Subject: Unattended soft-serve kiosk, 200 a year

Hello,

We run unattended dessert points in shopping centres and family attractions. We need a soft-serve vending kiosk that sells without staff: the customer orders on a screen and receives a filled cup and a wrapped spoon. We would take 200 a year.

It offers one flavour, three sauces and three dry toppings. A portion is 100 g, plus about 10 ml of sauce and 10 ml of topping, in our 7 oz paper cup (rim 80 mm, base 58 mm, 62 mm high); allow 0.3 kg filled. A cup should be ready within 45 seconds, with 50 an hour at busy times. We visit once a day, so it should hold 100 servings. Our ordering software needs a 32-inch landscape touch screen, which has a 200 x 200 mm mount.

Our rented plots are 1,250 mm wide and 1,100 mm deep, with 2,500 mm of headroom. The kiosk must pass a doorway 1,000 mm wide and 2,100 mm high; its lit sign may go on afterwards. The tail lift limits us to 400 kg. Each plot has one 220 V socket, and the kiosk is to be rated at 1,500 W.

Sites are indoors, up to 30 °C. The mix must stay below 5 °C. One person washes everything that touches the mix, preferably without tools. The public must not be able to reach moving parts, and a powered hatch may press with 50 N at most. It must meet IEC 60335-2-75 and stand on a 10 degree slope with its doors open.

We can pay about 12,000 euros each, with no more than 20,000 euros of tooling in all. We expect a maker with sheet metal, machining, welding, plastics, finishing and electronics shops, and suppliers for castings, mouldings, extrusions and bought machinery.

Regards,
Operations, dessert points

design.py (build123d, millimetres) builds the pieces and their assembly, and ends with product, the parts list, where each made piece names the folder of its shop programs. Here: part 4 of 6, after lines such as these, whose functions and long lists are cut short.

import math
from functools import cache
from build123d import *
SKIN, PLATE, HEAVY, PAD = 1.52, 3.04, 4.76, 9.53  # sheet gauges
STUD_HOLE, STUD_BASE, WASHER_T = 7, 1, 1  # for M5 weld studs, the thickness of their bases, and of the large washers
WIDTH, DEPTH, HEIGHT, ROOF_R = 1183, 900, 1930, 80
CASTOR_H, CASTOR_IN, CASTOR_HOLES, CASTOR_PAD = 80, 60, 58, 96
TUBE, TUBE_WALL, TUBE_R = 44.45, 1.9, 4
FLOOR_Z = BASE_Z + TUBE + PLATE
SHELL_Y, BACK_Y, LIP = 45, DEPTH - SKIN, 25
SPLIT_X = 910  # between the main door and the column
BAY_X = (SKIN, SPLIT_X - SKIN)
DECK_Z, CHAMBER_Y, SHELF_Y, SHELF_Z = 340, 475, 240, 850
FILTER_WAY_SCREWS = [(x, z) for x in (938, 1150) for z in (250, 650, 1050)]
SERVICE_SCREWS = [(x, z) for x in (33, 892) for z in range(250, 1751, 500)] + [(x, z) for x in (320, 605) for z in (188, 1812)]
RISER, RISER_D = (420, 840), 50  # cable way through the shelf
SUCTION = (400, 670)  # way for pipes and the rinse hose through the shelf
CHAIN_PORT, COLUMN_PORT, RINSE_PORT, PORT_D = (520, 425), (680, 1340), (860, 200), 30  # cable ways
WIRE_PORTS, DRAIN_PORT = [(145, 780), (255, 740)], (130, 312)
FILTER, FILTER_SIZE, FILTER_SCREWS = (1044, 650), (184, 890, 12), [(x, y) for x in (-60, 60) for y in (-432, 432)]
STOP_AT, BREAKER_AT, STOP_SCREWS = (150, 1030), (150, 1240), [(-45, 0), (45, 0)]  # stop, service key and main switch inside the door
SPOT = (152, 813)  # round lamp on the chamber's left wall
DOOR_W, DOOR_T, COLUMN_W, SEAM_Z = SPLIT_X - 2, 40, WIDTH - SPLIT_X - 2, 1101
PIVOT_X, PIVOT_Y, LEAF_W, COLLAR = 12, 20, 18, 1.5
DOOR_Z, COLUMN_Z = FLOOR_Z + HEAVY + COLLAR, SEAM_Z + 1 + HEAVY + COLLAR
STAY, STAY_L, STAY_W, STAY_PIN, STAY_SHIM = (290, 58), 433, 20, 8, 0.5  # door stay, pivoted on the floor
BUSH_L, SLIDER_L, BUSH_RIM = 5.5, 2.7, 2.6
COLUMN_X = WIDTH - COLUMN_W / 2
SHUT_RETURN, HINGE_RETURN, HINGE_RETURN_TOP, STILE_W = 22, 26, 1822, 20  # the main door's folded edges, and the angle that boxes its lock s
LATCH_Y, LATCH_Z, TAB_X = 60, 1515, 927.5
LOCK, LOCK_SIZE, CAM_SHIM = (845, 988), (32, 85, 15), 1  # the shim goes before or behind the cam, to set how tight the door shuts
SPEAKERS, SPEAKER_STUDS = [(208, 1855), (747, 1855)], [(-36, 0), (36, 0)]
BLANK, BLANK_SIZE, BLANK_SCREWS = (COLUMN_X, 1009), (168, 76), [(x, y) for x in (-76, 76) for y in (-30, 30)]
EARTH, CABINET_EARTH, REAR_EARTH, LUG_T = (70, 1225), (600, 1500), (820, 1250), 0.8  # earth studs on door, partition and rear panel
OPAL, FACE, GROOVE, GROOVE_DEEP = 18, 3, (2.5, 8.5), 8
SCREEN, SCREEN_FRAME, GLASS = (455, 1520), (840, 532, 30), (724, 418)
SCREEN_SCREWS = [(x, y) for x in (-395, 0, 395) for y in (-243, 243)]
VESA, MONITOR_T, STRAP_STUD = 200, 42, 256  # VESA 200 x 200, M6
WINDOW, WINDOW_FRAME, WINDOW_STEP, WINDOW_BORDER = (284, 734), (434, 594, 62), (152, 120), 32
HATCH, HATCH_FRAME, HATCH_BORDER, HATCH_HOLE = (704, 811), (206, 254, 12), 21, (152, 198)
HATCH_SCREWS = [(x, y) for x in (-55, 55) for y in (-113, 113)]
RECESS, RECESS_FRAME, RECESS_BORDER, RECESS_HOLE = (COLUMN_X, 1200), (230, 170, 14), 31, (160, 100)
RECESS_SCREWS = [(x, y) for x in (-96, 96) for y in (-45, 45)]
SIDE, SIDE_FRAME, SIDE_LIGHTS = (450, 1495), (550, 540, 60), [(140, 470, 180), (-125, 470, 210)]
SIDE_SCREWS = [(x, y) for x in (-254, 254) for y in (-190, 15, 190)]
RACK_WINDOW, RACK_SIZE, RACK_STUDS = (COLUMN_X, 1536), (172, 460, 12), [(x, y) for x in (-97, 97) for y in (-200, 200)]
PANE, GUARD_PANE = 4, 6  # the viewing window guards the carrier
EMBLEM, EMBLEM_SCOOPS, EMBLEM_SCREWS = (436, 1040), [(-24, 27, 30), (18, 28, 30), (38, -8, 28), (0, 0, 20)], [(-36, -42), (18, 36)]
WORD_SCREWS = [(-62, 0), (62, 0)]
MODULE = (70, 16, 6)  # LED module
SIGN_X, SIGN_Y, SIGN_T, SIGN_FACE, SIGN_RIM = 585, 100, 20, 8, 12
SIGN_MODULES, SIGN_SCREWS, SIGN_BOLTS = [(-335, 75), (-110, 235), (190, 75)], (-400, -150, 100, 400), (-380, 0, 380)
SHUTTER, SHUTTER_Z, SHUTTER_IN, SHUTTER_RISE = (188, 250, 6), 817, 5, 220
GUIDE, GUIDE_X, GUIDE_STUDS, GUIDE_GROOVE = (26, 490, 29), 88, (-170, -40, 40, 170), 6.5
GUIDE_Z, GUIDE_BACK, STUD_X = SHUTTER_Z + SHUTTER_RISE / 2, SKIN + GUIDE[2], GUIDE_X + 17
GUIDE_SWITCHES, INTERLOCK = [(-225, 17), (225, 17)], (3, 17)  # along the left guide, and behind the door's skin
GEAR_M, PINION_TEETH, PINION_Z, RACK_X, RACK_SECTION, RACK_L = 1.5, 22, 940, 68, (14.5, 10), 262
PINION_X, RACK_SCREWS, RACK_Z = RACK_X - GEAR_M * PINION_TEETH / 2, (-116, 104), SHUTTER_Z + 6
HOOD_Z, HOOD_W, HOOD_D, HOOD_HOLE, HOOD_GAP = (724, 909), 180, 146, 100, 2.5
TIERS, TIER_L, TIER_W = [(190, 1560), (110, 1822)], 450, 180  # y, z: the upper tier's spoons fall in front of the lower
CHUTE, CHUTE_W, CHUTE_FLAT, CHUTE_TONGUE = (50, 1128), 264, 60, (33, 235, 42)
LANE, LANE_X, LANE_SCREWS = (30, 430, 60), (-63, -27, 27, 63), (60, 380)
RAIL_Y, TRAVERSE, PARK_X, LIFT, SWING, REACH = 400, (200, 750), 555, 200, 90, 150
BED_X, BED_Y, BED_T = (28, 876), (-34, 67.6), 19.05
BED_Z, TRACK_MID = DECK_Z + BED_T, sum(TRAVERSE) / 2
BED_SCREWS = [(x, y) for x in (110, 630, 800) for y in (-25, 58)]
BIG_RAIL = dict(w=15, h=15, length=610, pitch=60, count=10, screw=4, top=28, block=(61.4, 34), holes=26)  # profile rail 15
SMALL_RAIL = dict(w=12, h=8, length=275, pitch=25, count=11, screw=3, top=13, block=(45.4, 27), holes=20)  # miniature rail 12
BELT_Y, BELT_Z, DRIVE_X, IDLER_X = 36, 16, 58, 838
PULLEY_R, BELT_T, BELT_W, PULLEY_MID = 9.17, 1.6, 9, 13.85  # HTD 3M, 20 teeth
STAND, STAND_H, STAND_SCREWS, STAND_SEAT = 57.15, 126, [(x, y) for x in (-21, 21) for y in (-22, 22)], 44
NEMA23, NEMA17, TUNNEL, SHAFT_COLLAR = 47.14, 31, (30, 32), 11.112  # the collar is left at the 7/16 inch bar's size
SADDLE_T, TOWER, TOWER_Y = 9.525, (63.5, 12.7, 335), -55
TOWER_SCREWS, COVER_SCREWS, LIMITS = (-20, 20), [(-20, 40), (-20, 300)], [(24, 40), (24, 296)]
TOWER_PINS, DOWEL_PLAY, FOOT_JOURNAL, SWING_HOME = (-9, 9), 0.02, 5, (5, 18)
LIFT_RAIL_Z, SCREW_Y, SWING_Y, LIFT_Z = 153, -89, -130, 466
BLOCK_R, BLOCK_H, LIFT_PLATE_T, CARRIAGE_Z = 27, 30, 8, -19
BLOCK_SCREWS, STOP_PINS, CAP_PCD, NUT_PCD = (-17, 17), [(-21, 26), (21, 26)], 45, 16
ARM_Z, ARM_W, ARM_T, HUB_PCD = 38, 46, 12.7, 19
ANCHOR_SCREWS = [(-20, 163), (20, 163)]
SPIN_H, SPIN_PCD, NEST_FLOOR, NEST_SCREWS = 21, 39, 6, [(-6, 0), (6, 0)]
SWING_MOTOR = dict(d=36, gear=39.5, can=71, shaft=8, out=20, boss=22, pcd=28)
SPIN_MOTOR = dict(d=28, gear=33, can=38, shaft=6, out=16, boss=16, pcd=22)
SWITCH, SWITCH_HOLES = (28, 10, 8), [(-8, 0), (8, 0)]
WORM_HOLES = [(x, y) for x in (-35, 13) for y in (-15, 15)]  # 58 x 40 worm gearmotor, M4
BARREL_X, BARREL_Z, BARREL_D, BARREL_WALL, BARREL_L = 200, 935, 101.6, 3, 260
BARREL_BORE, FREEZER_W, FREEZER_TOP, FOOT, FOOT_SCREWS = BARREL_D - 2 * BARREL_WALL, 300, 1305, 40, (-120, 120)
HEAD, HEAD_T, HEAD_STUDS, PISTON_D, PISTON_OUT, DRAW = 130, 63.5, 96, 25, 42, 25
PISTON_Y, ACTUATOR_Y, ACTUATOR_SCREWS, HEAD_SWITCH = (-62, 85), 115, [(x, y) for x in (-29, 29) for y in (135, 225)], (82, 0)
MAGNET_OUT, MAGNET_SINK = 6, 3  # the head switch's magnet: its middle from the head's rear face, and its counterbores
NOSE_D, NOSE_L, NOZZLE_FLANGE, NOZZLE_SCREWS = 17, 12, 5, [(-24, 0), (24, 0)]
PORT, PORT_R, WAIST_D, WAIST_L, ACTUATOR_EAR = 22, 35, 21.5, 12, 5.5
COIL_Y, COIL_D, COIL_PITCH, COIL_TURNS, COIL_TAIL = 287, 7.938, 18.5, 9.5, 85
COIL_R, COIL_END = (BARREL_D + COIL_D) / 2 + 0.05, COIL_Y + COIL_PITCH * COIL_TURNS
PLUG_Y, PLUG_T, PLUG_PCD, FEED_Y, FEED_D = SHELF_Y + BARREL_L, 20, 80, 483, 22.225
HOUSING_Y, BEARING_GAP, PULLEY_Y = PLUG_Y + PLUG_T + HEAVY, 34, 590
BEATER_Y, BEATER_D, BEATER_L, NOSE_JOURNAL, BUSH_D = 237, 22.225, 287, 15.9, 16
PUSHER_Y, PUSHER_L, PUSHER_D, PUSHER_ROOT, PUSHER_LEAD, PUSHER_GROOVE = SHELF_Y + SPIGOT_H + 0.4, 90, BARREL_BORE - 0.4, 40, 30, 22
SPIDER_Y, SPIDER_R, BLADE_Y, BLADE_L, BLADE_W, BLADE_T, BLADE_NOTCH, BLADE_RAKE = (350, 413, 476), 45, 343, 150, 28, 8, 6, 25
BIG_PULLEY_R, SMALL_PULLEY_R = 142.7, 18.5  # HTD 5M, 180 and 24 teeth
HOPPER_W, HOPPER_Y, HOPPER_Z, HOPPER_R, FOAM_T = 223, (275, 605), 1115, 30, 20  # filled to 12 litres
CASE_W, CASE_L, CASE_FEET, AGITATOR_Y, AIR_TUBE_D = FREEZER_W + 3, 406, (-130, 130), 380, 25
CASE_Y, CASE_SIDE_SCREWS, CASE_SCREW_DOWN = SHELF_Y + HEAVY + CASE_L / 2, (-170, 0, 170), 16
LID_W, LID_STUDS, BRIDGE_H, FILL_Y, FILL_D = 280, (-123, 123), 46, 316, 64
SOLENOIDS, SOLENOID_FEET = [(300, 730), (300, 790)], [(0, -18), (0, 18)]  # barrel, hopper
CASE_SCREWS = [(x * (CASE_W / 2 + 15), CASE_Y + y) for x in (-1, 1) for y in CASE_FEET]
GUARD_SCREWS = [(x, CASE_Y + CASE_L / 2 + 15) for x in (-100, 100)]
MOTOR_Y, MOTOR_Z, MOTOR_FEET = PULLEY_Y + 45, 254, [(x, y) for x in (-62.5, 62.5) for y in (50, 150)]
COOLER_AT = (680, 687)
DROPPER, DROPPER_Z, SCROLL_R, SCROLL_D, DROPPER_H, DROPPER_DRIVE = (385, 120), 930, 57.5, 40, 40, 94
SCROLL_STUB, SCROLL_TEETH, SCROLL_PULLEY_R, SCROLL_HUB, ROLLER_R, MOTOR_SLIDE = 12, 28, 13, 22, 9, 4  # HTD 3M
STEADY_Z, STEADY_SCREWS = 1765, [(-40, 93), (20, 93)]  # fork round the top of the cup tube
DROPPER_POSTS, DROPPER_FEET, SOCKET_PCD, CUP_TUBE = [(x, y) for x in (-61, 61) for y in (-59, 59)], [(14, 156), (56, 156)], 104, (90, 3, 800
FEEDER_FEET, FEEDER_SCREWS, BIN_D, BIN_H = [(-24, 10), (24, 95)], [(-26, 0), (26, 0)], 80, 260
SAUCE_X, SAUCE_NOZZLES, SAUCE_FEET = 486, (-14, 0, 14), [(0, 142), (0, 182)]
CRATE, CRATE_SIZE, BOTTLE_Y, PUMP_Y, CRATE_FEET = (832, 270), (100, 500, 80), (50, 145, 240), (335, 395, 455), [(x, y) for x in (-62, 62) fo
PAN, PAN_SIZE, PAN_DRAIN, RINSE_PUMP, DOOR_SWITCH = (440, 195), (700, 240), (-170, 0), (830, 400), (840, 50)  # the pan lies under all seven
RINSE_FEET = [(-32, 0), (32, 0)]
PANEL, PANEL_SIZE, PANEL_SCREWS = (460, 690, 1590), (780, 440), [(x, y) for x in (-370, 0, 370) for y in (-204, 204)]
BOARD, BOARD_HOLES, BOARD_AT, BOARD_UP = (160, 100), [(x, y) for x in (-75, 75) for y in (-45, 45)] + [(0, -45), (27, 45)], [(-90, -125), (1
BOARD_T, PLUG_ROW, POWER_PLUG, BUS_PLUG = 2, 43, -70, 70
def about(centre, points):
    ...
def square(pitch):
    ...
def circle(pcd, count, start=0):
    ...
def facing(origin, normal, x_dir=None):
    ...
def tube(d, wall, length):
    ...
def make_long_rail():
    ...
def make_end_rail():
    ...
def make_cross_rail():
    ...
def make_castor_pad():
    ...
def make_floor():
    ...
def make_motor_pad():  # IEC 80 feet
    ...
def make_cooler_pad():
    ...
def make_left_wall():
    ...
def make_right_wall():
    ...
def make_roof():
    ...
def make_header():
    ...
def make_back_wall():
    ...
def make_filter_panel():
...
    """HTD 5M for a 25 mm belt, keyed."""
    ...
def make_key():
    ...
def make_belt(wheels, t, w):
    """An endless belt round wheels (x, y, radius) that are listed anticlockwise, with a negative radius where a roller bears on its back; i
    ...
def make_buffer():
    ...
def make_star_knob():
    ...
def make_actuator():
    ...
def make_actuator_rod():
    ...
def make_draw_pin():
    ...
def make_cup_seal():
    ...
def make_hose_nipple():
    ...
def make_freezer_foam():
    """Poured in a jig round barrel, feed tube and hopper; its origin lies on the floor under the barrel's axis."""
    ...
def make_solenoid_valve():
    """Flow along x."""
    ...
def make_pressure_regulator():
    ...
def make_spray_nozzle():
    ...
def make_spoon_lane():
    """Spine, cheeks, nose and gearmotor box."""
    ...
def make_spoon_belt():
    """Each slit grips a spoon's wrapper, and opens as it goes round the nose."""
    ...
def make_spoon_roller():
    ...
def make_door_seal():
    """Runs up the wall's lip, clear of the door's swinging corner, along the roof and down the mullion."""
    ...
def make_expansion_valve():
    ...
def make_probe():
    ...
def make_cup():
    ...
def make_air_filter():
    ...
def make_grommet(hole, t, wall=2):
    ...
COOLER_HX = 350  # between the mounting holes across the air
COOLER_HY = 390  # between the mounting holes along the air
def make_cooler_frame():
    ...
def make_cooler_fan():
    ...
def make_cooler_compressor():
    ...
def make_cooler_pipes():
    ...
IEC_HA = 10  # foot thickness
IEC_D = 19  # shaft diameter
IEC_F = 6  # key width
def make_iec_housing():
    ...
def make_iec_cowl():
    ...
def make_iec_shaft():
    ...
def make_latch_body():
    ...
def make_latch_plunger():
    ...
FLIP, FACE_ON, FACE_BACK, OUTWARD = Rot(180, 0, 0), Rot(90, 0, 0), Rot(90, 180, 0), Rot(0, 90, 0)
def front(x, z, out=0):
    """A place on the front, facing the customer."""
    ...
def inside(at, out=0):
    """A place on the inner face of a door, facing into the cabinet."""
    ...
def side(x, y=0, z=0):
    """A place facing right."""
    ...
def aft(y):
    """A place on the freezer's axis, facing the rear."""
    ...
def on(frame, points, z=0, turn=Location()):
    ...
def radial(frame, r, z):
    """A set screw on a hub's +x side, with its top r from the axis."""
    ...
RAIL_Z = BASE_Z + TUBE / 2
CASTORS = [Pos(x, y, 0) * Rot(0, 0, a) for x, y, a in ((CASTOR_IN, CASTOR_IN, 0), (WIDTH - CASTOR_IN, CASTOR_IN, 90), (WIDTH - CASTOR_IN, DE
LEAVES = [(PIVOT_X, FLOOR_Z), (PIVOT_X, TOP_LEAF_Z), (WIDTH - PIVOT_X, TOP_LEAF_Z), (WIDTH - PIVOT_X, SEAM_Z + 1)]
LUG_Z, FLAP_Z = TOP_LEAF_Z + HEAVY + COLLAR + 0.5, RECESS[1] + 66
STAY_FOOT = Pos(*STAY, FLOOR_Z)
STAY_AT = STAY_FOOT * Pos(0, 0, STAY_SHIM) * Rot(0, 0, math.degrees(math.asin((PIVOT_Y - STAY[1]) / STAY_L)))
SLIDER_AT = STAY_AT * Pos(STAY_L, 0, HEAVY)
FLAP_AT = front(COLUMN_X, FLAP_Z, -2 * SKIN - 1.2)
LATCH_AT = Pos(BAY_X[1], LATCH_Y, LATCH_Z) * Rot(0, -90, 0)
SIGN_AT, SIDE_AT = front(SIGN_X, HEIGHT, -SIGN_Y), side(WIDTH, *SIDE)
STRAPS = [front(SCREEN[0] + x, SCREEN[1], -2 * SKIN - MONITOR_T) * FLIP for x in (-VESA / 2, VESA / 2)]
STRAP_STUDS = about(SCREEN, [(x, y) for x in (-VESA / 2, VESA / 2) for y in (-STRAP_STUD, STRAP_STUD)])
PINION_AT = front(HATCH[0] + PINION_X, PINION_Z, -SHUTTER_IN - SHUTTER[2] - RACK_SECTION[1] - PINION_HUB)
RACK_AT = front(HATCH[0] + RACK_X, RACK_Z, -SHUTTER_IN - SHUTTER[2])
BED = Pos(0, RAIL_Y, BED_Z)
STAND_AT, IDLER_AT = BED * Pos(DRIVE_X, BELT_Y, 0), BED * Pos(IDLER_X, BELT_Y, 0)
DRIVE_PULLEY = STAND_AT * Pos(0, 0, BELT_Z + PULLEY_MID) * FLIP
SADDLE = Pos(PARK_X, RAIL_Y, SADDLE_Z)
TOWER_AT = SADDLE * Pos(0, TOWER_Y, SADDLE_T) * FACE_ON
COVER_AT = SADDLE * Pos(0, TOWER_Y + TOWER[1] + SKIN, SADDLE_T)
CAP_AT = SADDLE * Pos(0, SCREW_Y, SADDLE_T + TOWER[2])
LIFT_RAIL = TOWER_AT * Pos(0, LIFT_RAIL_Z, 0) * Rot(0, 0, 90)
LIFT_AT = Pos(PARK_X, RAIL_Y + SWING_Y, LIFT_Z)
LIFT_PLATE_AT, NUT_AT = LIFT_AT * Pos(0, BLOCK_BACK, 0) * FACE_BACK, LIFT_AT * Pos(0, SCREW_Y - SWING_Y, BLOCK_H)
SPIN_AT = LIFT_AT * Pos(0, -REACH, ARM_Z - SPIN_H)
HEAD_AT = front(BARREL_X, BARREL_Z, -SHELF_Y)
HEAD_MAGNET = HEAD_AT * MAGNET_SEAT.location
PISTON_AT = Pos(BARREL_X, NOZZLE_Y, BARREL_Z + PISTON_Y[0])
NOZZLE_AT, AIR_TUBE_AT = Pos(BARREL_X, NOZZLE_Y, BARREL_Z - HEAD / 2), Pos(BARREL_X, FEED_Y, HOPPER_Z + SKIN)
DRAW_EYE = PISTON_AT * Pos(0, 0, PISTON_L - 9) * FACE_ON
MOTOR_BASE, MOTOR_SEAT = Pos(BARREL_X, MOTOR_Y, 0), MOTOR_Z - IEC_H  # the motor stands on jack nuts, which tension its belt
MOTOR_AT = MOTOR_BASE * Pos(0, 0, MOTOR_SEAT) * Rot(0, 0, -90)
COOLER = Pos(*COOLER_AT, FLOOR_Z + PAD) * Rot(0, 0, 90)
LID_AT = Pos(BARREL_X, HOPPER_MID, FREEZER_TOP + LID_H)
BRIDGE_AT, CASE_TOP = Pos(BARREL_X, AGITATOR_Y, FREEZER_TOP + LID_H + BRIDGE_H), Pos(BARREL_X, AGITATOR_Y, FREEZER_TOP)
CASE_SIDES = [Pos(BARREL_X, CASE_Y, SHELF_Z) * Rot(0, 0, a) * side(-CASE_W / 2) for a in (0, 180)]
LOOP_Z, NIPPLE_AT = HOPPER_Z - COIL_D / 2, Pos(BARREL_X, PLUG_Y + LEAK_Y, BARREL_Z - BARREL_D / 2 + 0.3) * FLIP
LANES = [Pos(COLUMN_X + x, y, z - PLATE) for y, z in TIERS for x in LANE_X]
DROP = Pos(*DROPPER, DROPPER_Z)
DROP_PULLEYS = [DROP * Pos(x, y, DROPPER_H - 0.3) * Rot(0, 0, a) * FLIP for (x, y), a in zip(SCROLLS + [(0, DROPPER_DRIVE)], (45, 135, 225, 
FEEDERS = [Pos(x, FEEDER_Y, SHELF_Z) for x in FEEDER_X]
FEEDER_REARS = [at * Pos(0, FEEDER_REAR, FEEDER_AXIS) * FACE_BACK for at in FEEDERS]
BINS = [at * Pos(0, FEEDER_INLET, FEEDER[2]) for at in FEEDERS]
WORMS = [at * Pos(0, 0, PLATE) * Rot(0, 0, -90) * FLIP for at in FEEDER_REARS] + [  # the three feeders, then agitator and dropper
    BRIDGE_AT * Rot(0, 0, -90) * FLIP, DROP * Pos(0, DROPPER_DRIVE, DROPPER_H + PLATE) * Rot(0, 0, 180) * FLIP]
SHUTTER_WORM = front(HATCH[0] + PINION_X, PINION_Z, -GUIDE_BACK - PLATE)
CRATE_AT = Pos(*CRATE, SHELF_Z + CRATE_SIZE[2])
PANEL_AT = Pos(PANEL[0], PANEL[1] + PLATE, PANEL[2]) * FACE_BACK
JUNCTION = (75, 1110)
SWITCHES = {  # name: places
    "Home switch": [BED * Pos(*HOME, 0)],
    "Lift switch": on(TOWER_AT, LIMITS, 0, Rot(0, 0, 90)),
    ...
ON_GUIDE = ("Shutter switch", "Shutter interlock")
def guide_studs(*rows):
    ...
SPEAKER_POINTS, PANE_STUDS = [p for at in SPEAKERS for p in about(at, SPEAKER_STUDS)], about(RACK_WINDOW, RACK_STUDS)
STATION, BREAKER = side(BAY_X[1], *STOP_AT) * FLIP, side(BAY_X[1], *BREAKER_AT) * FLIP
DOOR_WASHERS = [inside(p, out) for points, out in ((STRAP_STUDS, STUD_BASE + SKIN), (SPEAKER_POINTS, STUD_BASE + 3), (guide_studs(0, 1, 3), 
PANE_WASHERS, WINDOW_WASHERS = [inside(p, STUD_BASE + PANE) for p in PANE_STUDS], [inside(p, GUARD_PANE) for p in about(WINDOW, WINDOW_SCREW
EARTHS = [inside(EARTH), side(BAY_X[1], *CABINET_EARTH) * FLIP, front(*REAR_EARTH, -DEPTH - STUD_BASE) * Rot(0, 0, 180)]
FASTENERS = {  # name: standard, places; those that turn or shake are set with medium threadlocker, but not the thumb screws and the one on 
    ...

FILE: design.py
    "Socket nut": ("CLINCH M4", on(DROP, circle(SOCKET_PCD, 2), DROPPER_H, FLIP)),
    "Castor screw": ("ISO4762 M8x14", [p for at in CASTORS for p in on(at, square(CASTOR_HOLES), CASTOR_H - 6, FLIP)]),
    "Rear screw": ("TAPPING 4.2x13", on(front(0, 0), SERVICE_SCREWS, -DEPTH - SKIN, FLIP)),
    "Filter panel screw": ("ISO7380 M4x8", on(front(0, 0), FILTER_WAY_SCREWS, -DEPTH - SKIN, FLIP)),
    "Blank screw": ("TAPPING 4.2x13", on(front(*BLANK), BLANK_SCREWS, SKIN)),
    "Filter screw": ("TAPPING 4.2x13", on(front(*FILTER), FILTER_SCREWS, -DEPTH - SKIN, FLIP)),
    "Hood screw": ("TAPPING 4.2x13", [side(BAY_X[1] - (PLATE if z > HOOD_Z[1] else SKIN), y, z) * FLIP for y, z in HOOD_FIXINGS]),
    "Breaker stud": ("base M5x12", on(BREAKER, STOP_SCREWS)),
    "Breaker nut": ("ISO4032 M5", on(BREAKER, STOP_SCREWS, STUD_BASE + 3)),
    "Station screw": ("TAPPING 4.2x13", on(STATION, STOP_SCREWS, 3)),
    "Sign foot screw": ("TAPPING 4.2x13", [Pos(SIGN_X + x, SIGN_Y + SIGN_T + 32, HEIGHT + PLATE) for x in SIGN_BOLTS]),
    "Sign screw": ("ISO7380 M5x16", on(SIGN_AT, [(x, 30) for x in SIGN_SCREWS], -SIGN_T - PLATE, FLIP)),
    "Light screw": ("ISO7380 M4x12", [inside(p) for p in about(SCREEN, SCREEN_SCREWS) + about(HATCH, HATCH_SCREWS) + about(EMBLEM, EMBLEM_SCREWS) + [p for at in PLAQUES for p in about(at, WORD_SCREWS)]]),
    "Window screw": ("ISO7380 M4x20", [at * Pos(0, 0, WASHER_T) for at in WINDOW_WASHERS]),
    "Recess screw": ("ISO7380 M4x12", [inside(p) for p in about(RECESS, RECESS_SCREWS)]),
    "Side screw": ("ISO7380 M4x16", on(SIDE_AT, SIDE_SCREWS, -SKIN - PANE, FLIP)),
    "Door stud": ("base M5x12", [inside(p) for p in STRAP_STUDS + SPEAKER_POINTS]),
    "Earth stud": ("base M5x12", EARTHS[:2]),
    "Earth screw": ("ISO7380 M5x10", [front(*REAR_EARTH, -DEPTH - SKIN) * FLIP]),
    "Earth nut": ("ISO4032 M5", [at * Pos(0, 0, STUD_BASE + 2 * LUG_T) for at in EARTHS]),
    "Guide stud": ("base M5x40", [inside(p) for p in guide_studs(0, 1, 2, 3)]),
    "Pane stud": ("base M5x12", [inside(p) for p in PANE_STUDS]),
    "Door nut": ("ISO4032 M5", [at * Pos(0, 0, WASHER_T) for at in DOOR_WASHERS]),
    "Pane nut": ("ISO4032 M5", [at * Pos(0, 0, WASHER_T) for at in PANE_WASHERS]),
    "Monitor screw": ("ISO7380 M6x10", [p for at in STRAPS for p in on(at, [(0, -VESA / 2), (0, VESA / 2)])]),
    "Cam screw": ("ISO7380 M5x12", [front(*LOCK, -CAM_Y - HEAVY - 1) * FLIP]),
    "Stay screw": ("ISO7380 M5x16", [STAY_FOOT * Pos(0, 0, BUSH_L + BUSH_RIM)]),
    "Stay nut": ("ISO4032 M5", [STAY_FOOT * Pos(0, 0, -PLATE) * FLIP]),
    "Slider screw": ("ISO7380 M5x10", [SLIDER_AT * Pos(0, 0, SLIDER_L + BUSH_RIM)]),
    "Steady screw": ("TAPPING 4.2x13", on(front(DROPPER[0], STEADY_Z), STEADY_SCREWS, -SHELL_Y)),
    "Latch nut": ("ISO4035 M10x1", [side(SPLIT_X, LATCH_Y, LATCH_Z)]),
    "Rack screw": ("ISO7380 M3x16", on(RACK_AT, [(7.5, y) for y in RACK_SCREWS], -RACK_SECTION[1], FLIP)),
    "Pinion set screw": ("ISO4026 M4x6", [radial(PINION_AT, 9, 4)]),
    "Shutter motor screw": ("ISO7380 M4x8", on(SHUTTER_WORM, WORM_HOLES, PLATE)),
    "Lane screw": ("ISO7380 M4x8", [p for at in LANES for p in on(at, [(0, y) for y in LANE_SCREWS], PLATE)]),
    "Bed screw": ("ISO4762 M6x30", on(BED, BED_SCREWS)),
    "Track screw": ("ISO4762 M4x20", on(BED, [(TRACK_MID + x, 0) for x in rail_holes(BIG_RAIL)], 9.6)),
    "Stand screw": ("ISO4762 M5x25", on(STAND_AT, STAND_SCREWS, 6 - BED_T, FLIP)),
    "Traverse motor screw": ("ISO4762 M4x14", on(STAND_AT, square(NEMA23), STAND_H + 5)),
    "Drive set screw": ("ISO4026 M3x5", [radial(DRIVE_PULLEY, 8.5, 3.75)]),
    "Coupling screw": ("ISO4026 M4x8", [radial(STAND_AT, 11.5, STAND_H - 32), radial(STAND_AT, 11, STAND_H - 14)]),
    "Slide screw": ("ISO7380 M4x14", on(IDLER_AT, IDLER_SCREWS, HEAVY)),

    "Idler screw": ("ISO4762 M5x25", [IDLER_AT * Pos(0, 0, 25.5)]),
    "Saddle screw": ("ISO4762 M4x14", on(SADDLE, square(BIG_RAIL["holes"]), SADDLE_T)),
    "Hanger screw": ("ISO4762 M3x16", on(SADDLE, [(x, STRAND_Y - CLAMP_T / 2) for x in CLAMP_HANGERS], SADDLE_T)),
    "Belt screw": ("ISO4762 M3x12", on(SADDLE * Pos(0, STRAND_Y + BELT_T + PLATE, 0) * FACE_BACK, CLAMP_SCREWS)),
    "Tower screw": ("ISO4762 M5x20", on(SADDLE, [(x, TOWER_Y + TOWER[1] / 2) for x in TOWER_SCREWS], 0, FLIP) + on(CAP_AT, [(x, TOWER_Y + TOWER[1] / 2 - SCREW_Y) for x in TOWER_SCREWS], SADDLE_T)),
    "Tower pin": ("ISO2338 6x16", on(SADDLE, [(x, TOWER_Y + TOWER[1] / 2) for x in TOWER_PINS], SADDLE_T + 10, FLIP) + on(CAP_AT, [(x, TOWER_Y + TOWER[1] / 2 - SCREW_Y) for x in TOWER_PINS], -10)),
    "Lift rail screw": ("ISO4762 M3x10", on(LIFT_RAIL, [(x, 0) for x in rail_holes(SMALL_RAIL)], 3.6)),
    "Lift motor screw": ("ISO4762 M3x14", on(CAP_AT, square(NEMA17), 0, FLIP)),
    "Cover screw": ("ISO7380 M4x12", on(TOWER_AT, COVER_SCREWS, -TOWER[1] - SKIN, FLIP) + on(TOWER_AT, ANCHOR_SCREWS, -TOWER[1] - 2 * SKIN, FLIP)),
    "Carriage screw": ("ISO4762 M3x12", on(LIFT_PLATE_AT, about((0, CARRIAGE_Z), square(SMALL_RAIL["holes"])), 0, FLIP)),
    "Block screw": ("ISO4762 M4x12", on(LIFT_PLATE_AT, [(x, BLOCK_H / 2) for x in BLOCK_SCREWS], LIFT_PLATE_T - 4.5)),
    "Lead nut screw": ("ISO4762 M3x10", on(NUT_AT, circle(NUT_PCD, 4, 45), 3.5)),
    "Swing motor screw": ("ISO4762 M3x8", on(LIFT_AT, circle(SWING_MOTOR["pcd"], 4, 45), 4)),
    "Bearing cap screw": ("ISO7380 M3x8", on(LIFT_AT, circle(CAP_PCD, 3, 30), BLOCK_H + SKIN)),
    "Swing stop": ("ISO2338 5x30", on(LIFT_AT, STOP_PINS, BLOCK_H - 10)),
    "Swing set screw": ("ISO4026 M4x6", [radial(LIFT_AT, 9, 11)]),
    "Arm screw": ("ISO4762 M4x20", on(LIFT_AT, circle(HUB_PCD, 3, 90), ARM_Z + ARM_T)),
    "Spin motor screw": ("ISO4762 M3x8", on(SPIN_AT, circle(SPIN_MOTOR["pcd"], 4, 45), 3)),
    "Spin housing screw": ("ISO7380 M3x20", on(SPIN_AT, circle(SPIN_PCD, 3, 90), SPIN_H + ARM_T)),
    "Spin set screw": ("ISO4026 M3x5", [radial(SPIN_AT, 7.25, 9)]),
    "Nest screw": ("ISO7380 M3x12", on(SPIN_AT, NEST_SCREWS, NEST_Z + NEST_FLOOR)),
    "Freezer screw": ("ISO4762 M6x8", on(Pos(0, 0, SHELF_Z), FREEZER_FEET, -PLATE, FLIP)),
    "Housing pin": ("ISO2338 4x20", on(aft(PLUG_Y + PLUG_T), circle(PLUG_PCD, 2), -7.5)),
    "Housing screw": ("ISO4762 M6x25", on(aft(HOUSING_Y), circle(PLUG_PCD, 4, 45), 10)),
    "Pulley screw": ("ISO4762 M8x20", [aft(PULLEY_Y + 40 + HEAVY)]),
    "Motor pulley screw": ("ISO4762 M6x16", [front(BARREL_X, MOTOR_Z, HEAVY - PULLEY_Y - 5)]),
    "Head stud": ("ROD M8x100", on(HEAD_AT, square(HEAD_STUDS), 84)),
    "Stud nut": ("ISO4032 M8", on(HEAD_AT, square(HEAD_STUDS), -HEAVY, FLIP)),
    "Actuator screw": ("ISO4762 M5x10", on(HEAD_AT, ACTUATOR_SCREWS, ACTUATOR_EAR)),
    "Lid stud": ("base M5x30", on(CASE_TOP, [(x, 0) for x in LID_STUDS])),
    "Lid nut": ("DIN466 M5", on(CASE_TOP, [(x, 0) for x in LID_STUDS], LID_H + SKIN)),
    "Valve screw": ("ISO7380 M4x8", on(Pos(0, 0, SHELF_Z), SOLENOID_SCREWS, 2)),
    "Case side screw": ("TAPPING 4.2x13", [p for at in CASE_SIDES for p in on(at, [(y, FREEZER_TOP - SHELF_Z - CASE_SCREW_DOWN) for y in CASE_SIDE_SCREWS], -SKIN, FLIP)]),
    "Nozzle screw": ("thumb M4x16", on(NOZZLE_AT, NOZZLE_SCREWS, -NOZZLE_FLANGE, FLIP)),
    "Case screw": ("ISO7380 M6x10", on(Pos(BARREL_X, 0, SHELF_Z), CASE_SCREWS + GUARD_SCREWS, SKIN)),
    "Motor bolt": ("ISO4017 M8x60", on(MOTOR_BASE, MOTOR_FEET, FLOOR_Z - PLATE, FLIP)),
    "Pad nut": ("ISO4032 M8", on(MOTOR_BASE, MOTOR_FEET, FLOOR_Z + PAD)),
    "Jack nut": ("ISO4032 M8", on(MOTOR_BASE, MOTOR_FEET, MOTOR_SEAT - 6.8)),
    "Motor nut": ("ISO4032 M8", on(MOTOR_BASE, MOTOR_FEET, MOTOR_SEAT + IEC_HA)),
    "Cooler screw": ("ISO4762 M8x10", on(COOLER, [(x * COOLER_HX / 2, y * COOLER_HY / 2) for x in (-1, 1) for y in (-1, 1)], 2)),
    "Feeder motor screw": ("ISO7380 M4x8", [p for at in WORMS[:3] for p in on(at, WORM_HOLES, PLATE)]),
    "Agitator screw": ("ISO7380 M4x6", on(WORMS[3], WORM_HOLES, SKIN)),
    "Dropper motor screw": ("ISO7380 M4x8", on(WORMS[4], WORM_HOLES, PLATE)),
    "Hub set screw": ("ISO4026 M4x6", [radial(at, 9, 10) for at in WORMS[:3]]),
    "Agitator set screw": ("ISO4026 M4x8", [radial(WORMS[3], 11, 10), radial(WORMS[3], 8 + PADDLE[0] / 2, 28)]),
    "Feeder plate screw": ("ISO4762 M4x12", [p for at in FEEDER_REARS for p in on(at, FEEDER_SCREWS, PLATE)]),
    "Feeder screw": ("ISO4762 M5x16", [p for at in FEEDERS for p in on(at, FEEDER_FEET, -PLATE, FLIP)]),
    "Scroll pin": ("ISO2338 3x22", [radial(at, -SCROLL_HUB / 2, 3.75) for at in DROP_PULLEYS[:4]]),
    "Dropper set screw": ("ISO4026 M3x5", [radial(DROP_PULLEYS[4], 8, 3.75)]),
    "Post screw": ("ISO4762 M4x50", on(DROP, DROPPER_POSTS + ROLLERS, DROPPER_H + PLATE)),
    "Socket screw": ("ISO4762 M4x12", on(DROP, circle(SOCKET_PCD, 2), DROPPER_H + PLATE + 6)),
    "Dropper screw": ("ISO4762 M6x12", on(Pos(*DROPPER, SHELF_Z), DROPPER_FEET, HEAVY)),
    "Sauce arm screw": ("ISO7380 M6x12", on(Pos(SAUCE_X, DROPPER[1], SHELF_Z), SAUCE_FEET, HEAVY)),
    "Crate screw": ("ISO7380 M6x10", on(Pos(*CRATE, SHELF_Z), CRATE_FEET, SKIN)),
    "Pump screw": ("TAPPING 4.2x13", on(CRATE_AT, [(x, y) for y in PUMP_Y for x in (-26, 26)], 3)),
    "Rinse pump screw": ("ISO4762 M4x10", on(Pos(*RINSE_PUMP, FLOOR_Z), RINSE_FEET, 4)),
    "Panel screw": ("ISO7380 M6x12", on(PANEL_AT, PANEL_SCREWS)),
    "Unit screw": ("ISO7380 M4x8", on(PANEL_AT, UNIT_SCREWS, 2) + on(PANEL_AT, DIN_SCREWS, 1)),
    "Standoff": (f"STANDOFF M3x{BOARD_UP}", on(PANEL_AT, STANDOFFS, -PLATE)),
    "Board screw": ("ISO7380 M3x8", on(PANEL_AT, STANDOFFS, BOARD_UP - PLATE + BOARD_T)),
    "Switch screw": ("ISO7380 M3x12", [p for name in SWITCHES if name not in ON_GUIDE for at in SWITCHES[name] for p in on(at, SWITCH_HOLES, SWITCH[2])] + on(HEAD_MAGNET, SWITCH_HOLES, SWITCH[2] - MAGNET_SINK)),
    "Shutter switch screw": ("ISO7380 M3x16", [p for name in ON_GUIDE for at in SWITCHES[name] for p in on(at, SWITCH_HOLES, SWITCH[2])])}
RINGS = {  # bearings: size, places
    "Drive": ("608", [STAND_AT * Pos(0, 0, STAND_SEAT + z) for z in (0, 7)]),
    "Foot": ("625", [SADDLE * Pos(0, SCREW_Y, SADDLE_T - 5)]),
    "Swing": ("6805", [LIFT_AT * Pos(0, 0, BLOCK_H - z) for z in (14, 7)]),
    "Spin": ("6804", [SPIN_AT * Pos(0, 0, SPIN_H - 7)]),
    "Spindle": ("6005", [aft(HOUSING_Y + z) for z in (0, 12 + BEARING_GAP)])}
PLACES = {  # pieces that come more than once
    "Long rail": [Pos(WIDTH / 2, TUBE / 2, RAIL_Z), Pos(WIDTH / 2, DEPTH - TUBE / 2, RAIL_Z) * Rot(0, 0, 180)],
    "End rail": [Pos(TUBE / 2, DEPTH / 2, RAIL_Z) * Rot(0, 0, -90), Pos(WIDTH - TUBE / 2, DEPTH / 2, RAIL_Z) * Rot(0, 0, 90)],
    "Cross rail": [Pos(x, DEPTH / 2, RAIL_Z) * Rot(0, 0, 90) for x in (330, 740)],
    "Castor pad": [at * Pos(0, 0, CASTOR_H) for at in CASTORS], "Castor body": CASTORS, "Castor wheel": CASTORS,
    "Cooler pad": [Pos(COOLER_AT[0], COOLER_AT[1] + y * COOLER_HX / 2, FLOOR_Z) for y in (-1, 1)],
    "Panel bearer": [Pos(SPLIT_X, PANEL[1], PANEL[2] + y) * FACE_BACK for _, y in PANEL_SCREWS[:2]],
    "Spoon tier": [Pos(SPLIT_X, y, z) for y, z in TIERS],
    "Spoon lane": LANES, "Spoon belt": LANES, "Spoon roller": LANES,
    "Door washer": DOOR_WASHERS, "Pane washer": PANE_WASHERS, "Window washer": WINDOW_WASHERS,
    "Hinge leaf": [Pos(x, PIVOT_Y, z) for x, z in LEAVES[:3]], "Hinge pin": [Pos(x, PIVOT_Y, z + HEAVY) for x, z in LEAVES],
    "Hinge lug": [Pos(x, PIVOT_Y, z) * turn for (x, _), z, turn in zip(LEAVES, (DOOR_Z + SKIN + PLATE, LUG_Z, LUG_Z + PLATE, COLUMN_Z + SKIN), (Rot(0, 180, 0), Rot(0, 0, 180), FLIP, Location()))],
    "Door corner": [Pos(ROOF_R, 0, HEIGHT), Pos(WIDTH - ROOF_R, DOOR_T, HEIGHT) * Rot(0, 0, 180)],
    "Door bumper": on(front(0, 0), [(903.5, 400), (903.5, 1700), (925, 1300)], -SHELL_Y, FLIP),
    "Door magnet": [Pos(DOOR_SWITCH[0], DOOR_T - 6, DOOR_Z + SKIN), HEAD_MAGNET],  # on the main door, and on the head, which is the freezer's door
    "Screen strap": STRAPS, "Speaker": [inside(at, STUD_BASE) for at in SPEAKERS],
    "Shutter guide": [front(HATCH[0], GUIDE_Z, -SKIN) * Rot(0, 0, a) * Pos(GUIDE_X, 0, 0) for a in (0, 180)],
    "Door LED": [front(*at, GROOVE_DEEP - MODULE[2]) for at in (EMBLEM, *PLAQUES)], "Sign LED": on(SIGN_AT, SIGN_MODULES, -GROOVE_DEEP),
    "Lamp bar": [Pos(300, 350, SHELF_Z - PLATE) * FLIP, Pos(COLUMN_X - 20, 75, HEIGHT - SKIN) * FLIP],
    "Grommet": on(front(0, 0), [CHAIN_PORT, RINSE_PORT, DRAIN_PORT, *WIRE_PORTS], -CHAMBER_Y) + [side(SPLIT_X, *COLUMN_PORT)],
    "Riser grommet": on(Pos(0, 0, SHELF_Z), [RISER, SUCTION]),
    "Lead grommet": [*[inside(p) for p in DOOR_LEADS], inside(lead_hole(RECESS, RECESS_FRAME, 85)), side(WIDTH - SKIN, *lead_hole(SIDE, SIDE_FRAME)) * FLIP],
    "Earth washer": [at * Pos(0, 0, STUD_BASE) for at in EARTHS], "Earth lug": [at * Pos(0, 0, STUD_BASE + LUG_T) for at in EARTHS],
    "Track buffer": on(BED, BUFFERS),
    "Beater spider": [aft(y) for y in SPIDER_Y], "Scraper blade": [aft(BLADE_Y) * Rot(0, 0, a) * BLADE_AT for a in (0, 120, 240)],
    "Star knob": on(HEAD_AT, square(HEAD_STUDS), HEAD_T),
    "Case side": CASE_SIDES,
    "Hopper end": [front(BARREL_X, HOPPER_Z, -y) for y in (HOPPER_Y[0], HOPPER_Y[1] + SKIN)],
    "Expansion valve": [facing((BARREL_X + COIL_TAIL, COIL_END, BARREL_Z + COIL_R), (-1, 0, 0), (0, 0, 1)).location, facing((BARREL_X + LOOP_X, LOOP_Y, LOOP_Z), (0, -1, 0), (0, 0, 1)).location],  # barrel, hopper
    "Solenoid valve": on(Pos(0, 0, SHELF_Z), SOLENOIDS),
    "Gearmotor": WORMS, "Gearmotor shaft": WORMS, "Feeder auger": [at * Pos(0, 0, 4) for at in WORMS[:3]],
    "Feeder block": FEEDERS, "Feeder plate": FEEDER_REARS, "Feeder spout": FEEDERS,
    "Bin cone": BINS, "Bin tube": [at * Pos(0, 0, 48) for at in BINS], "Bin lid": [at * Pos(0, 0, 48 + BIN_H) for at in BINS],
    "Cup scroll": [DROP * Pos(x, y, 0) * Rot(0, 0, 45 + 90 * k) for k, (x, y) in enumerate(SCROLLS)],
    "Scroll pulley": DROP_PULLEYS[:4], "Dropper post": on(DROP, DROPPER_POSTS),
    "Roller post": on(DROP, ROLLERS), "Belt roller": on(DROP, ROLLERS, DROPPER_H - 0.3 - PULLEY_MID - 6),
    "Sauce nozzle": [Pos(SAUCE_X + x, DROPPER[1], SHELF_Z + HEAVY) for x in SAUCE_NOZZLES],
    "Sauce bottle": [Pos(CRATE[0], CRATE[1] + y, SHELF_Z) for y in BOTTLE_Y], "Sauce pump": on(CRATE_AT, [(0, y) for y in PUMP_Y]),
    "Driver board": on(PANEL_AT, BOARD_AT, BOARD_UP - PLATE),
    **SWITCHES, **{name: places for name, (_, places) in FASTENERS.items()},
    **{f"{name} {ring} ring": places for name, (_, places) in RINGS.items() for ring in ("inner", "outer")}}
DROPPER_WHEELS = [(*at, -ROLLER_R - BELT_T if at in ROLLERS else SCROLL_PULLEY_R) for at in (SCROLLS[0], ROLLERS[0], (0, DROPPER_DRIVE), ROLLERS[1], *SCROLLS[1:])]


def copies(name, piece=None):
    """Every copy of a piece in its place; fasteners, switches and bearing rings are drawn from their tables."""
    if name in FASTENERS:
        piece = make_fastener(FASTENERS[name][0])
    elif name in SWITCHES:
        piece = make_switch()
    elif piece is None:
        group, ring, _ = name.split()
        piece = make_bearing(RINGS[group][0], ring)
    return [at * piece for at in PLACES[name]]


if __name__ == "__main__":
    assembly = Compound(children=[
        *copies("Long rail", make_long_rail()),  # Long rail
        *copies("End rail", make_end_rail()),  # End rail
        *copies("Cross rail", make_cross_rail()),  # Cross rail
        *copies("Castor pad", make_castor_pad()),  # Castor pad
        *copies("Castor body", make_castor_body()),  # Castor body
        *copies("Castor wheel", make_castor_wheel()),  # Castor wheel
        Pos(0, 0, FLOOR_Z) * make_floor(),  # Floor-1
        Pos(BARREL_X, MOTOR_Y, FLOOR_Z) * make_motor_pad(),  # Motor pad-1
        *copies("Cooler pad", make_cooler_pad()),  # Cooler pad
        side(0) * Rot(0, 180, 0) * make_left_wall(),  # Left wall-1
        side(WIDTH) * make_right_wall(),  # Right wall-1
        Pos(0, 0, HEIGHT) * make_roof(),  # Roof-1
        front(0, 0, -SHELL_Y) * make_header(),  # Header-1
        front(0, 0, -SHELL_Y) * make_mullion(),  # Mullion-1
        front(0, 0, -BACK_Y) * make_back_wall(),  # Back wall-1
        front(0, 0, -DEPTH) * make_rear_panel(),  # Rear panel-1
        front(0, 0, -DEPTH) * make_filter_panel(),  # Filter panel-1
        side(SPLIT_X) * make_partition(),  # Partition-1
        front(0, 0, -CHAMBER_Y) * make_chamber_back(),  # Chamber back-1
        Pos(0, 0, DECK_Z) * make_deck(),  # Deck-1
        Pos(0, 0, SHELF_Z) * make_shelf(),  # Shelf-1
        *copies("Panel bearer", make_panel_bearer()),  # Panel bearer
        *copies("Spoon tier", make_spoon_tier()),  # Spoon tier
        *copies("Spoon lane", make_spoon_lane()),  # Spoon lane
        *copies("Spoon belt", make_spoon_belt()),  # Spoon belt
        *copies("Spoon roller", make_spoon_roller()),  # Spoon roller
        Pos(130, CHAMBER_Y - 36, 405) * make_chain_trough(),  # Chain trough-1
        Pos(SPLIT_X, *CHUTE) * make_spoon_chute(),  # Spoon chute-1
        *copies("Hinge leaf", make_hinge_leaf()),  # Hinge leaf
        Pos(WIDTH - PIVOT_X, PIVOT_Y, SEAM_Z + 1) * make_column_leaf(),  # Column leaf-1
        *copies("Hinge pin", make_hinge_pin()),  # Hinge pin
        *copies("Hinge lug", make_hinge_lug()),  # Hinge lug
        STAY_AT * make_door_stay(),  # Door stay-1
        STAY_FOOT * tube(14, 3, STAY_SHIM),  # Stay shim-1
        STAY_FOOT * make_stay_bush(),  # Stay bush-1
        SLIDER_AT * make_stay_slider(),  # Stay slider-1
        *copies("Door corner", make_door_corner()),  # Door corner
        *copies("Door bumper", make_shaft(10, -5, 0)),  # Door bumper
        front(0, 0) * make_main_door(),  # Main door-1
        side(DOOR_W - SHUT_RETURN - STILE_W + PLATE, SKIN) * make_door_stile(),  # Door stile-1
        front(0, 0, -SHELL_Y) * make_door_seal(),  # Door seal-1
        Pos((PIVOT_X + DOOR_W - 4) / 2, 6, DOOR_Z) * FLIP * make_box(DOOR_W - 4 - PIVOT_X, 4, 6),  # Door sweep-1
        *copies("Door washer", tube(15, 4.85, WASHER_T)),  # Door washer
        *copies("Pane washer", tube(15, 4.85, WASHER_T)),  # Pane washer
        *copies("Window washer", tube(12, 3.85, WASHER_T)),  # Window washer
        front(WIDTH, 0) * make_column_door(),  # Column door-1
        front(WIDTH, 0) * make_column_front(),  # Column front-1
        front(*BLANK) * make_blanking_plate(),  # Blanking plate-1
        side(TAB_X, LATCH_Y, LATCH_Z) * make_latch_tab(),  # Latch tab-1
        LATCH_AT * make_latch_body(),  # Latch body-1
        LATCH_AT * make_latch_plunger(),  # Latch plunger-1
        front(*LOCK) * make_lock_case(),  # Lock case-1
        inside(LOCK) * make_lock_nut(),  # Lock nut-1
        front(*LOCK) * make_lock_barrel(),  # Lock barrel-1
        front(*LOCK, -CAM_Y) * make_lock_cam(),  # Lock cam-1
        front(*LOCK, -CAM_Y) * tube(18, 3, CAM_SHIM),  # Cam shim-1
        front(*LOCK, -CAM_Y - HEAVY) * FLIP * tube(15, 4.85, WASHER_T),  # Cam washer-1
        *copies("Door magnet", make_magnet()),  # Door magnet
        front(*SCREEN, -SKIN) * make_monitor(),  # Monitor-1
        *copies("Screen strap", make_screen_strap()),  # Screen strap
        *copies("Speaker", make_speaker()),  # Speaker
        inside(JUNCTION) * make_box(60, 80, 26),  # Door junction-1
        front(COLUMN_X, FLAP_Z, -SKIN) * make_spoon_flap(),  # Spoon flap-1
        FLAP_AT * make_flap_hinge(False),  # Flap hinge-1
        FLAP_AT * make_flap_hinge(True),  # Flap leaf-1
        front(*SCREEN) * make_screen_frame(),  # Screen frame-1
        front(*SCREEN, OPAL) * make_screen_face(),  # Screen face-1
        front(*SCREEN, GROOVE_DEEP) * make_led_strip("screen"),  # Screen strip-1
        front(*WINDOW) * make_window_frame(),  # Window frame-1
        front(*WINDOW, OPAL) * make_window_face(),  # Window face-1
        front(*WINDOW, GROOVE_DEEP) * make_led_strip("window"),  # Window strip-1
        front(*HATCH) * make_hatch_frame(),  # Hatch frame-1
        front(*HATCH, OPAL) * make_hatch_face(),  # Hatch face-1
        front(*HATCH, GROOVE_DEEP) * make_led_strip("hatch"),  # Hatch strip-1
        front(*RECESS) * make_recess_frame(),  # Recess frame-1
        front(*RECESS, OPAL) * make_recess_face(),  # Recess face-1
        front(*RECESS, GROOVE_DEEP) * make_led_strip("recess"),  # Recess strip-1
        SIDE_AT * make_side_frame(),  # Side frame-1
        SIDE_AT * Pos(0, 0, OPAL) * make_side_face(),  # Side face-1
        SIDE_AT * Pos(0, 0, GROOVE_DEEP) * make_led_strip("side"),  # Side strip-1
        front(*WINDOW, -SKIN) * make_window_pane(),  # Window pane-1
        front(*RACK_WINDOW, -SKIN - STUD_BASE) * make_rack_pane(),  # Rack pane-1
        SIDE_AT * Pos(0, 0, -SKIN) * make_side_pane(),  # Side pane-1
        front(*EMBLEM) * make_cone_light(),  # Cone light-1
        front(*PLAQUES[0]) * make_short_plaque(),  # Short plaque-1
        front(*PLAQUES[1]) * make_long_plaque(),  # Long plaque-1
        *copies("Door LED", make_box(*MODULE)),  # Door LED
        *copies("Sign LED", make_box(*MODULE)),  # Sign LED
        *copies("Lamp bar", make_box(140, 16, 8)),  # Lamp bar
        side(SKIN, *SPOT) * make_shaft(32, 0, 8),  # Wall lamp-1
        SIGN_AT * make_sign_board(),  # Sign board-1
        SIGN_AT * make_sign_left_face(),  # Sign left face-1
        SIGN_AT * make_sign_cone_face(),  # Sign cone face-1
        SIGN_AT * make_sign_right_face(),  # Sign right face-1
        SIGN_AT * Pos(0, 0, -SIGN_T) * make_sign_foot(),  # Sign foot-1
        front(HATCH[0], SHUTTER_Z, -SHUTTER_IN) * make_shutter(),  # Shutter-1
        *copies("Shutter guide", make_shutter_guide()),  # Shutter guide
        RACK_AT * make_shutter_rack(),  # Shutter rack-1
        front(HATCH[0] - GUIDE_X + 19, GUIDE_Z + INTERLOCK[0] - 2, -SHUTTER_IN - SHUTTER[2]) * FLIP * Rot(0, 0, 90) * make_box(*SWITCH),  # Shutter magnet-1
        PINION_AT * make_shutter_pinion(),  # Shutter pinion-1
        front(HATCH[0], PINION_Z, -GUIDE_BACK) * make_shutter_bridge(),  # Shutter bridge-1
        SHUTTER_WORM * make_worm_motor(),  # Shutter motor-1
        SHUTTER_WORM * make_shaft(8, -30, 15, 12),  # Shutter motor shaft-1

        Pos(HATCH[0], GUIDE_BACK + HOOD_D, HOOD_Z[0]) * FACE_BACK * make_pickup_hood(),  # Pickup hood-1
        Pos(HATCH[0], GUIDE_BACK, HOOD_Z[1] + PLATE) * make_hood_roof(),  # Hood roof-1
        Pos(HATCH[0], GUIDE_BACK, HOOD_Z[0]) * make_hood_floor(),  # Hood floor-1
        BED * make_track_bed(),  # Track bed-1
        BED * Pos(TRACK_MID, 0, 0) * make_rail(BIG_RAIL),  # Track rail-1
        BED * Pos(PARK_X, 0, 0) * make_carriage(BIG_RAIL),  # Track carriage-1
        *copies("Track buffer", make_buffer()),  # Track buffer
        STAND_AT * make_drive_stand(),  # Drive stand-1
        STAND_AT * make_drive_shaft(),  # Drive shaft-1
        DRIVE_PULLEY * make_toothed_pulley(),  # Drive pulley-1
        STAND_AT * Pos(0, 0, STAND_H - 38) * make_coupling(),  # Drive coupling-1
        STAND_AT * Pos(0, 0, STAND_H) * make_stepper(56.4, 56, NEMA23, 38.1, False),  # Traverse motor-1
        STAND_AT * Pos(0, 0, STAND_H) * FLIP * make_shaft(8, -20, 21, 15),  # Traverse motor shaft-1
        IDLER_AT * make_idler_slide(),  # Idler slide-1
        IDLER_AT * Pos(0, 0, HEAVY) * tube(8, 1.4, 25.5 - HEAVY),  # Idler sleeve-1
        IDLER_AT * Pos(0, 0, BELT_Z - PULLEY_MID) * make_toothed_pulley(idler=True),  # Idler pulley-1
        STAND_AT * Pos(0, 0, BELT_Z) * make_belt([(0, 0, PULLEY_R), (IDLER_X - DRIVE_X, 0, PULLEY_R)], BELT_T, BELT_W),  # Traverse belt-1
        SADDLE * make_saddle(),  # Saddle-1
        SADDLE * Pos(0, STRAND_Y, 0) * make_belt_block(),  # Belt block-1
        SADDLE * Pos(0, STRAND_Y + BELT_T, 0) * FACE_ON * make_belt_plate(),  # Belt plate-1
        TOWER_AT * make_tower(),  # Tower-1
        COVER_AT * FACE_BACK * make_tower_cover(),  # Tower cover-1
        COVER_AT * Pos(0, 0, ANCHOR_SCREWS[0][1]) * FACE_ON * make_chain_anchor(),  # Chain anchor-1
        CAP_AT * make_tower_cap(),  # Tower cap-1
        LIFT_RAIL * make_rail(SMALL_RAIL),  # Lift rail-1
        front(PARK_X, LIFT_Z + CARRIAGE_Z, -RAIL_Y - TOWER_Y) * Rot(0, 0, 90) * make_carriage(SMALL_RAIL),  # Lift carriage-1
        CAP_AT * Pos(0, 0, SADDLE_T) * make_stepper(42.3, 48, NEMA17, 22, True),  # Lift motor-1
        CAP_AT * Pos(0, 0, SADDLE_T) * make_lead_screw(),  # Lead screw-1
        NUT_AT * make_lead_nut(),  # Lead nut-1
        LIFT_PLATE_AT * make_lift_plate(),  # Lift plate-1
        LIFT_AT * make_lift_block(),  # Lift block-1
        LIFT_AT * Pos(0, 0, BLOCK_H) * make_bearing_cap(),  # Bearing cap-1
        LIFT_AT * make_planetary(SWING_MOTOR),  # Swing motor-1
        LIFT_AT * make_shaft(8, -8, SWING_MOTOR["out"], 15),  # Swing motor shaft-1
        LIFT_AT * make_swing_hub(),  # Swing hub-1
        LIFT_AT * Pos(0, 0, ARM_Z) * make_arm(),  # Arm-1
        SPIN_AT * make_spin_housing(),  # Spin housing-1
        SPIN_AT * make_planetary(SPIN_MOTOR),  # Spin motor-1
        SPIN_AT * make_shaft(6, -8, SPIN_MOTOR["out"], 12),  # Spin motor shaft-1
        SPIN_AT * make_spin_spindle(),  # Spin spindle-1
        SPIN_AT * Pos(0, 0, SPIN_H + ARM_T) * FLIP * make_lip_seal(22, 32, 5),  # Spin seal-1
        SPIN_AT * Pos(0, 0, NEST_Z) * make_cup_nest(),  # Cup nest-1
        SPIN_AT * Pos(0, 0, NEST_Z + NEST_FLOOR) * make_cup(),  # Cup-1
        HEAD_AT * make_freezer_front(),  # Freezer front-1
        front(BARREL_X, BARREL_Z, -PLUG_Y - PLUG_T) * make_freezer_back(),  # Freezer back-1
        aft(SHELF_Y) * make_barrel(),  # Barrel-1
        aft(PLUG_Y) * make_barrel_plug(),  # Barrel plug-1
        aft(SPIDER_Y[-1] + HEAVY) * make_cup_seal(),  # Barrel seal-1
        NIPPLE_AT * make_hose_nipple(),  # Drain nipple-1
        Pos(BARREL_X, FEED_Y, BARREL_Z + 48) * make_feed_tube(),  # Feed tube-1
        aft(COIL_Y) * Rot(0, 0, -90) * Pos(COIL_R, -COIL_TAIL, 0) * make_evaporator(),  # Evaporator-1
        *copies("Expansion valve", make_expansion_valve()),  # Expansion valve
        *copies("Solenoid valve", make_solenoid_valve()),  # Solenoid valve
        front(BARREL_X - LOOP_X, LOOP_Z, -LOOP_Y) * make_pressure_regulator(),  # Pressure regulator-1
        Pos(BARREL_X, 0, 0) * make_freezer_foam(),  # Freezer foam-1
        aft(BEATER_Y) * make_beater_shaft(),  # Beater shaft-1
        *copies("Beater spider", make_beater_spider()),  # Beater spider
        *copies("Scraper blade", make_scraper_blade()),  # Scraper blade
        aft(PUSHER_Y) * make_beater_pusher(),  # Beater pusher-1
        aft(HOUSING_Y) * make_spindle_housing(),  # Spindle housing-1
        aft(HOUSING_Y + 12) * make_bearing_spacer(),  # Bearing spacer-1
        aft(HOUSING_Y + 12) * make_spindle_spacer(),  # Spindle spacer-1
        aft(HOUSING_Y + SEAT) * make_pulley_spacer(),  # Pulley spacer-1
        aft(HOUSING_Y) * make_beater_spindle(),  # Beater spindle-1
        aft(HOUSING_Y + KEY_Z) * Pos(8.5, 0, 0) * make_key(),  # Key-1
        aft(PULLEY_Y) * make_beater_pulley(BIG_PULLEY_R, 25, 8, 15.8),  # Beater pulley-1
        aft(PULLEY_Y + 40) * make_pulley_washer(),  # Pulley washer-1
        Pos(BARREL_X, PULLEY_Y, MOTOR_Z) * FACE_BACK * Rot(0, 0, 90) * make_beater_pulley(SMALL_PULLEY_R, IEC_D, IEC_F, 12.3),  # Motor pulley-1
        front(BARREL_X, MOTOR_Z, -PULLEY_Y - 5) * make_motor_washer(),  # Motor washer-1
        aft(PULLEY_Y + 25) * make_belt([(0, 0, BIG_PULLEY_R), (0, MOTOR_Z - BARREL_Z, SMALL_PULLEY_R)], 2.5, 25),  # Beater belt-1
        MOTOR_AT * make_iec_housing(),  # Beater motor-1
        MOTOR_AT * make_iec_cowl(),  # Beater motor cowl-1
        MOTOR_AT * make_iec_shaft(),  # Beater motor shaft-1
        COOLER * make_cooler_frame(),  # Condenser-1
        COOLER * make_cooler_fan(),  # Condenser fan-1
        COOLER * make_cooler_compressor(),  # Compressor-1
        COOLER * make_cooler_pipes(),  # Cooler pipes-1
        front(*FILTER, -DEPTH) * make_air_filter(),  # Air filter-1
        HEAD_AT * make_dispensing_head(),  # Dispensing head-1
        HEAD_AT * Pos(0, 0, 1.2) * make_o_ring(104, 3),  # Head ring-1
        *copies("Star knob", make_star_knob()),  # Star knob
        PISTON_AT * make_draw_piston(),  # Draw piston-1
        PISTON_AT * Pos(0, 0, PISTON_RING) * make_o_ring(21, 2.5),  # Piston ring-1
        PISTON_AT * Pos(0, 0, NOSE_RING) * make_o_ring(13, 2.5),  # Nose ring-1
        NOZZLE_AT * make_star_nozzle(),  # Star nozzle-1
        NOZZLE_AT * Pos(0, 0, NOZZLE_RING) * make_o_ring(21, 2.5),  # Nozzle ring-1
        HEAD_AT * make_actuator(),  # Actuator-1
        PISTON_AT * Pos(0, 0, PISTON_L - 18) * make_actuator_rod(),  # Actuator rod-1
        DRAW_EYE * Pos(0, 0, PISTON_FIT / 2) * make_draw_pin(),  # Draw pin-1
        Pos(BARREL_X, CASE_Y, FREEZER_TOP) * make_freezer_case(),  # Freezer case-1
        *copies("Case side", make_case_side()),  # Case side
        front(BARREL_X, SHELF_Z, -CASE_Y - CASE_L / 2) * make_belt_guard(),  # Belt guard-1
        Pos(BARREL_X, HOPPER_MID, HOPPER_Z) * FLIP * make_hopper_trough(),  # Hopper trough-1
        *copies("Hopper end", make_hopper_end()),  # Hopper end
        Pos(BARREL_X - LOOP_X, LOOP_Y, LOOP_Z) * Rot(0, 0, 180) * make_hopper_loop(),  # Hopper loop-1
        AIR_TUBE_AT * make_air_tube(),  # Air tube-1
        AIR_TUBE_AT * Pos(0, 0, AIR_RING) * make_o_ring(15, 2.5),  # Air ring-1
        LID_AT * make_hopper_lid(),  # Hopper lid-1
        LID_AT * Pos(*PROBE_AT, 0) * make_probe(),  # Probe-1
        LID_AT * Pos(*HOSE_AT, 0) * make_spray_nozzle(),  # Spray nozzle-1
        CASE_TOP * Pos(0, 0, LID_H) * make_grommet(AGITATOR_HOLE, SKIN, wall=2.3),  # Agitator seal-1
        Pos(BARREL_X, FILL_Y, FREEZER_TOP + LID_H) * make_fill_cap(),  # Fill cap-1
        BRIDGE_AT * make_agitator_bridge(),  # Agitator bridge-1
        WORMS[3] * Pos(0, 0, 4) * make_coupling(),  # Agitator coupling-1
        WORMS[3] * Pos(0, 0, 17) * FACE_ON * make_agitator(),  # Agitator-1
        *copies("Gearmotor", make_worm_motor()),  # Gearmotor
        *copies("Gearmotor shaft", make_shaft(8, -30, 15, 12)),  # Gearmotor shaft
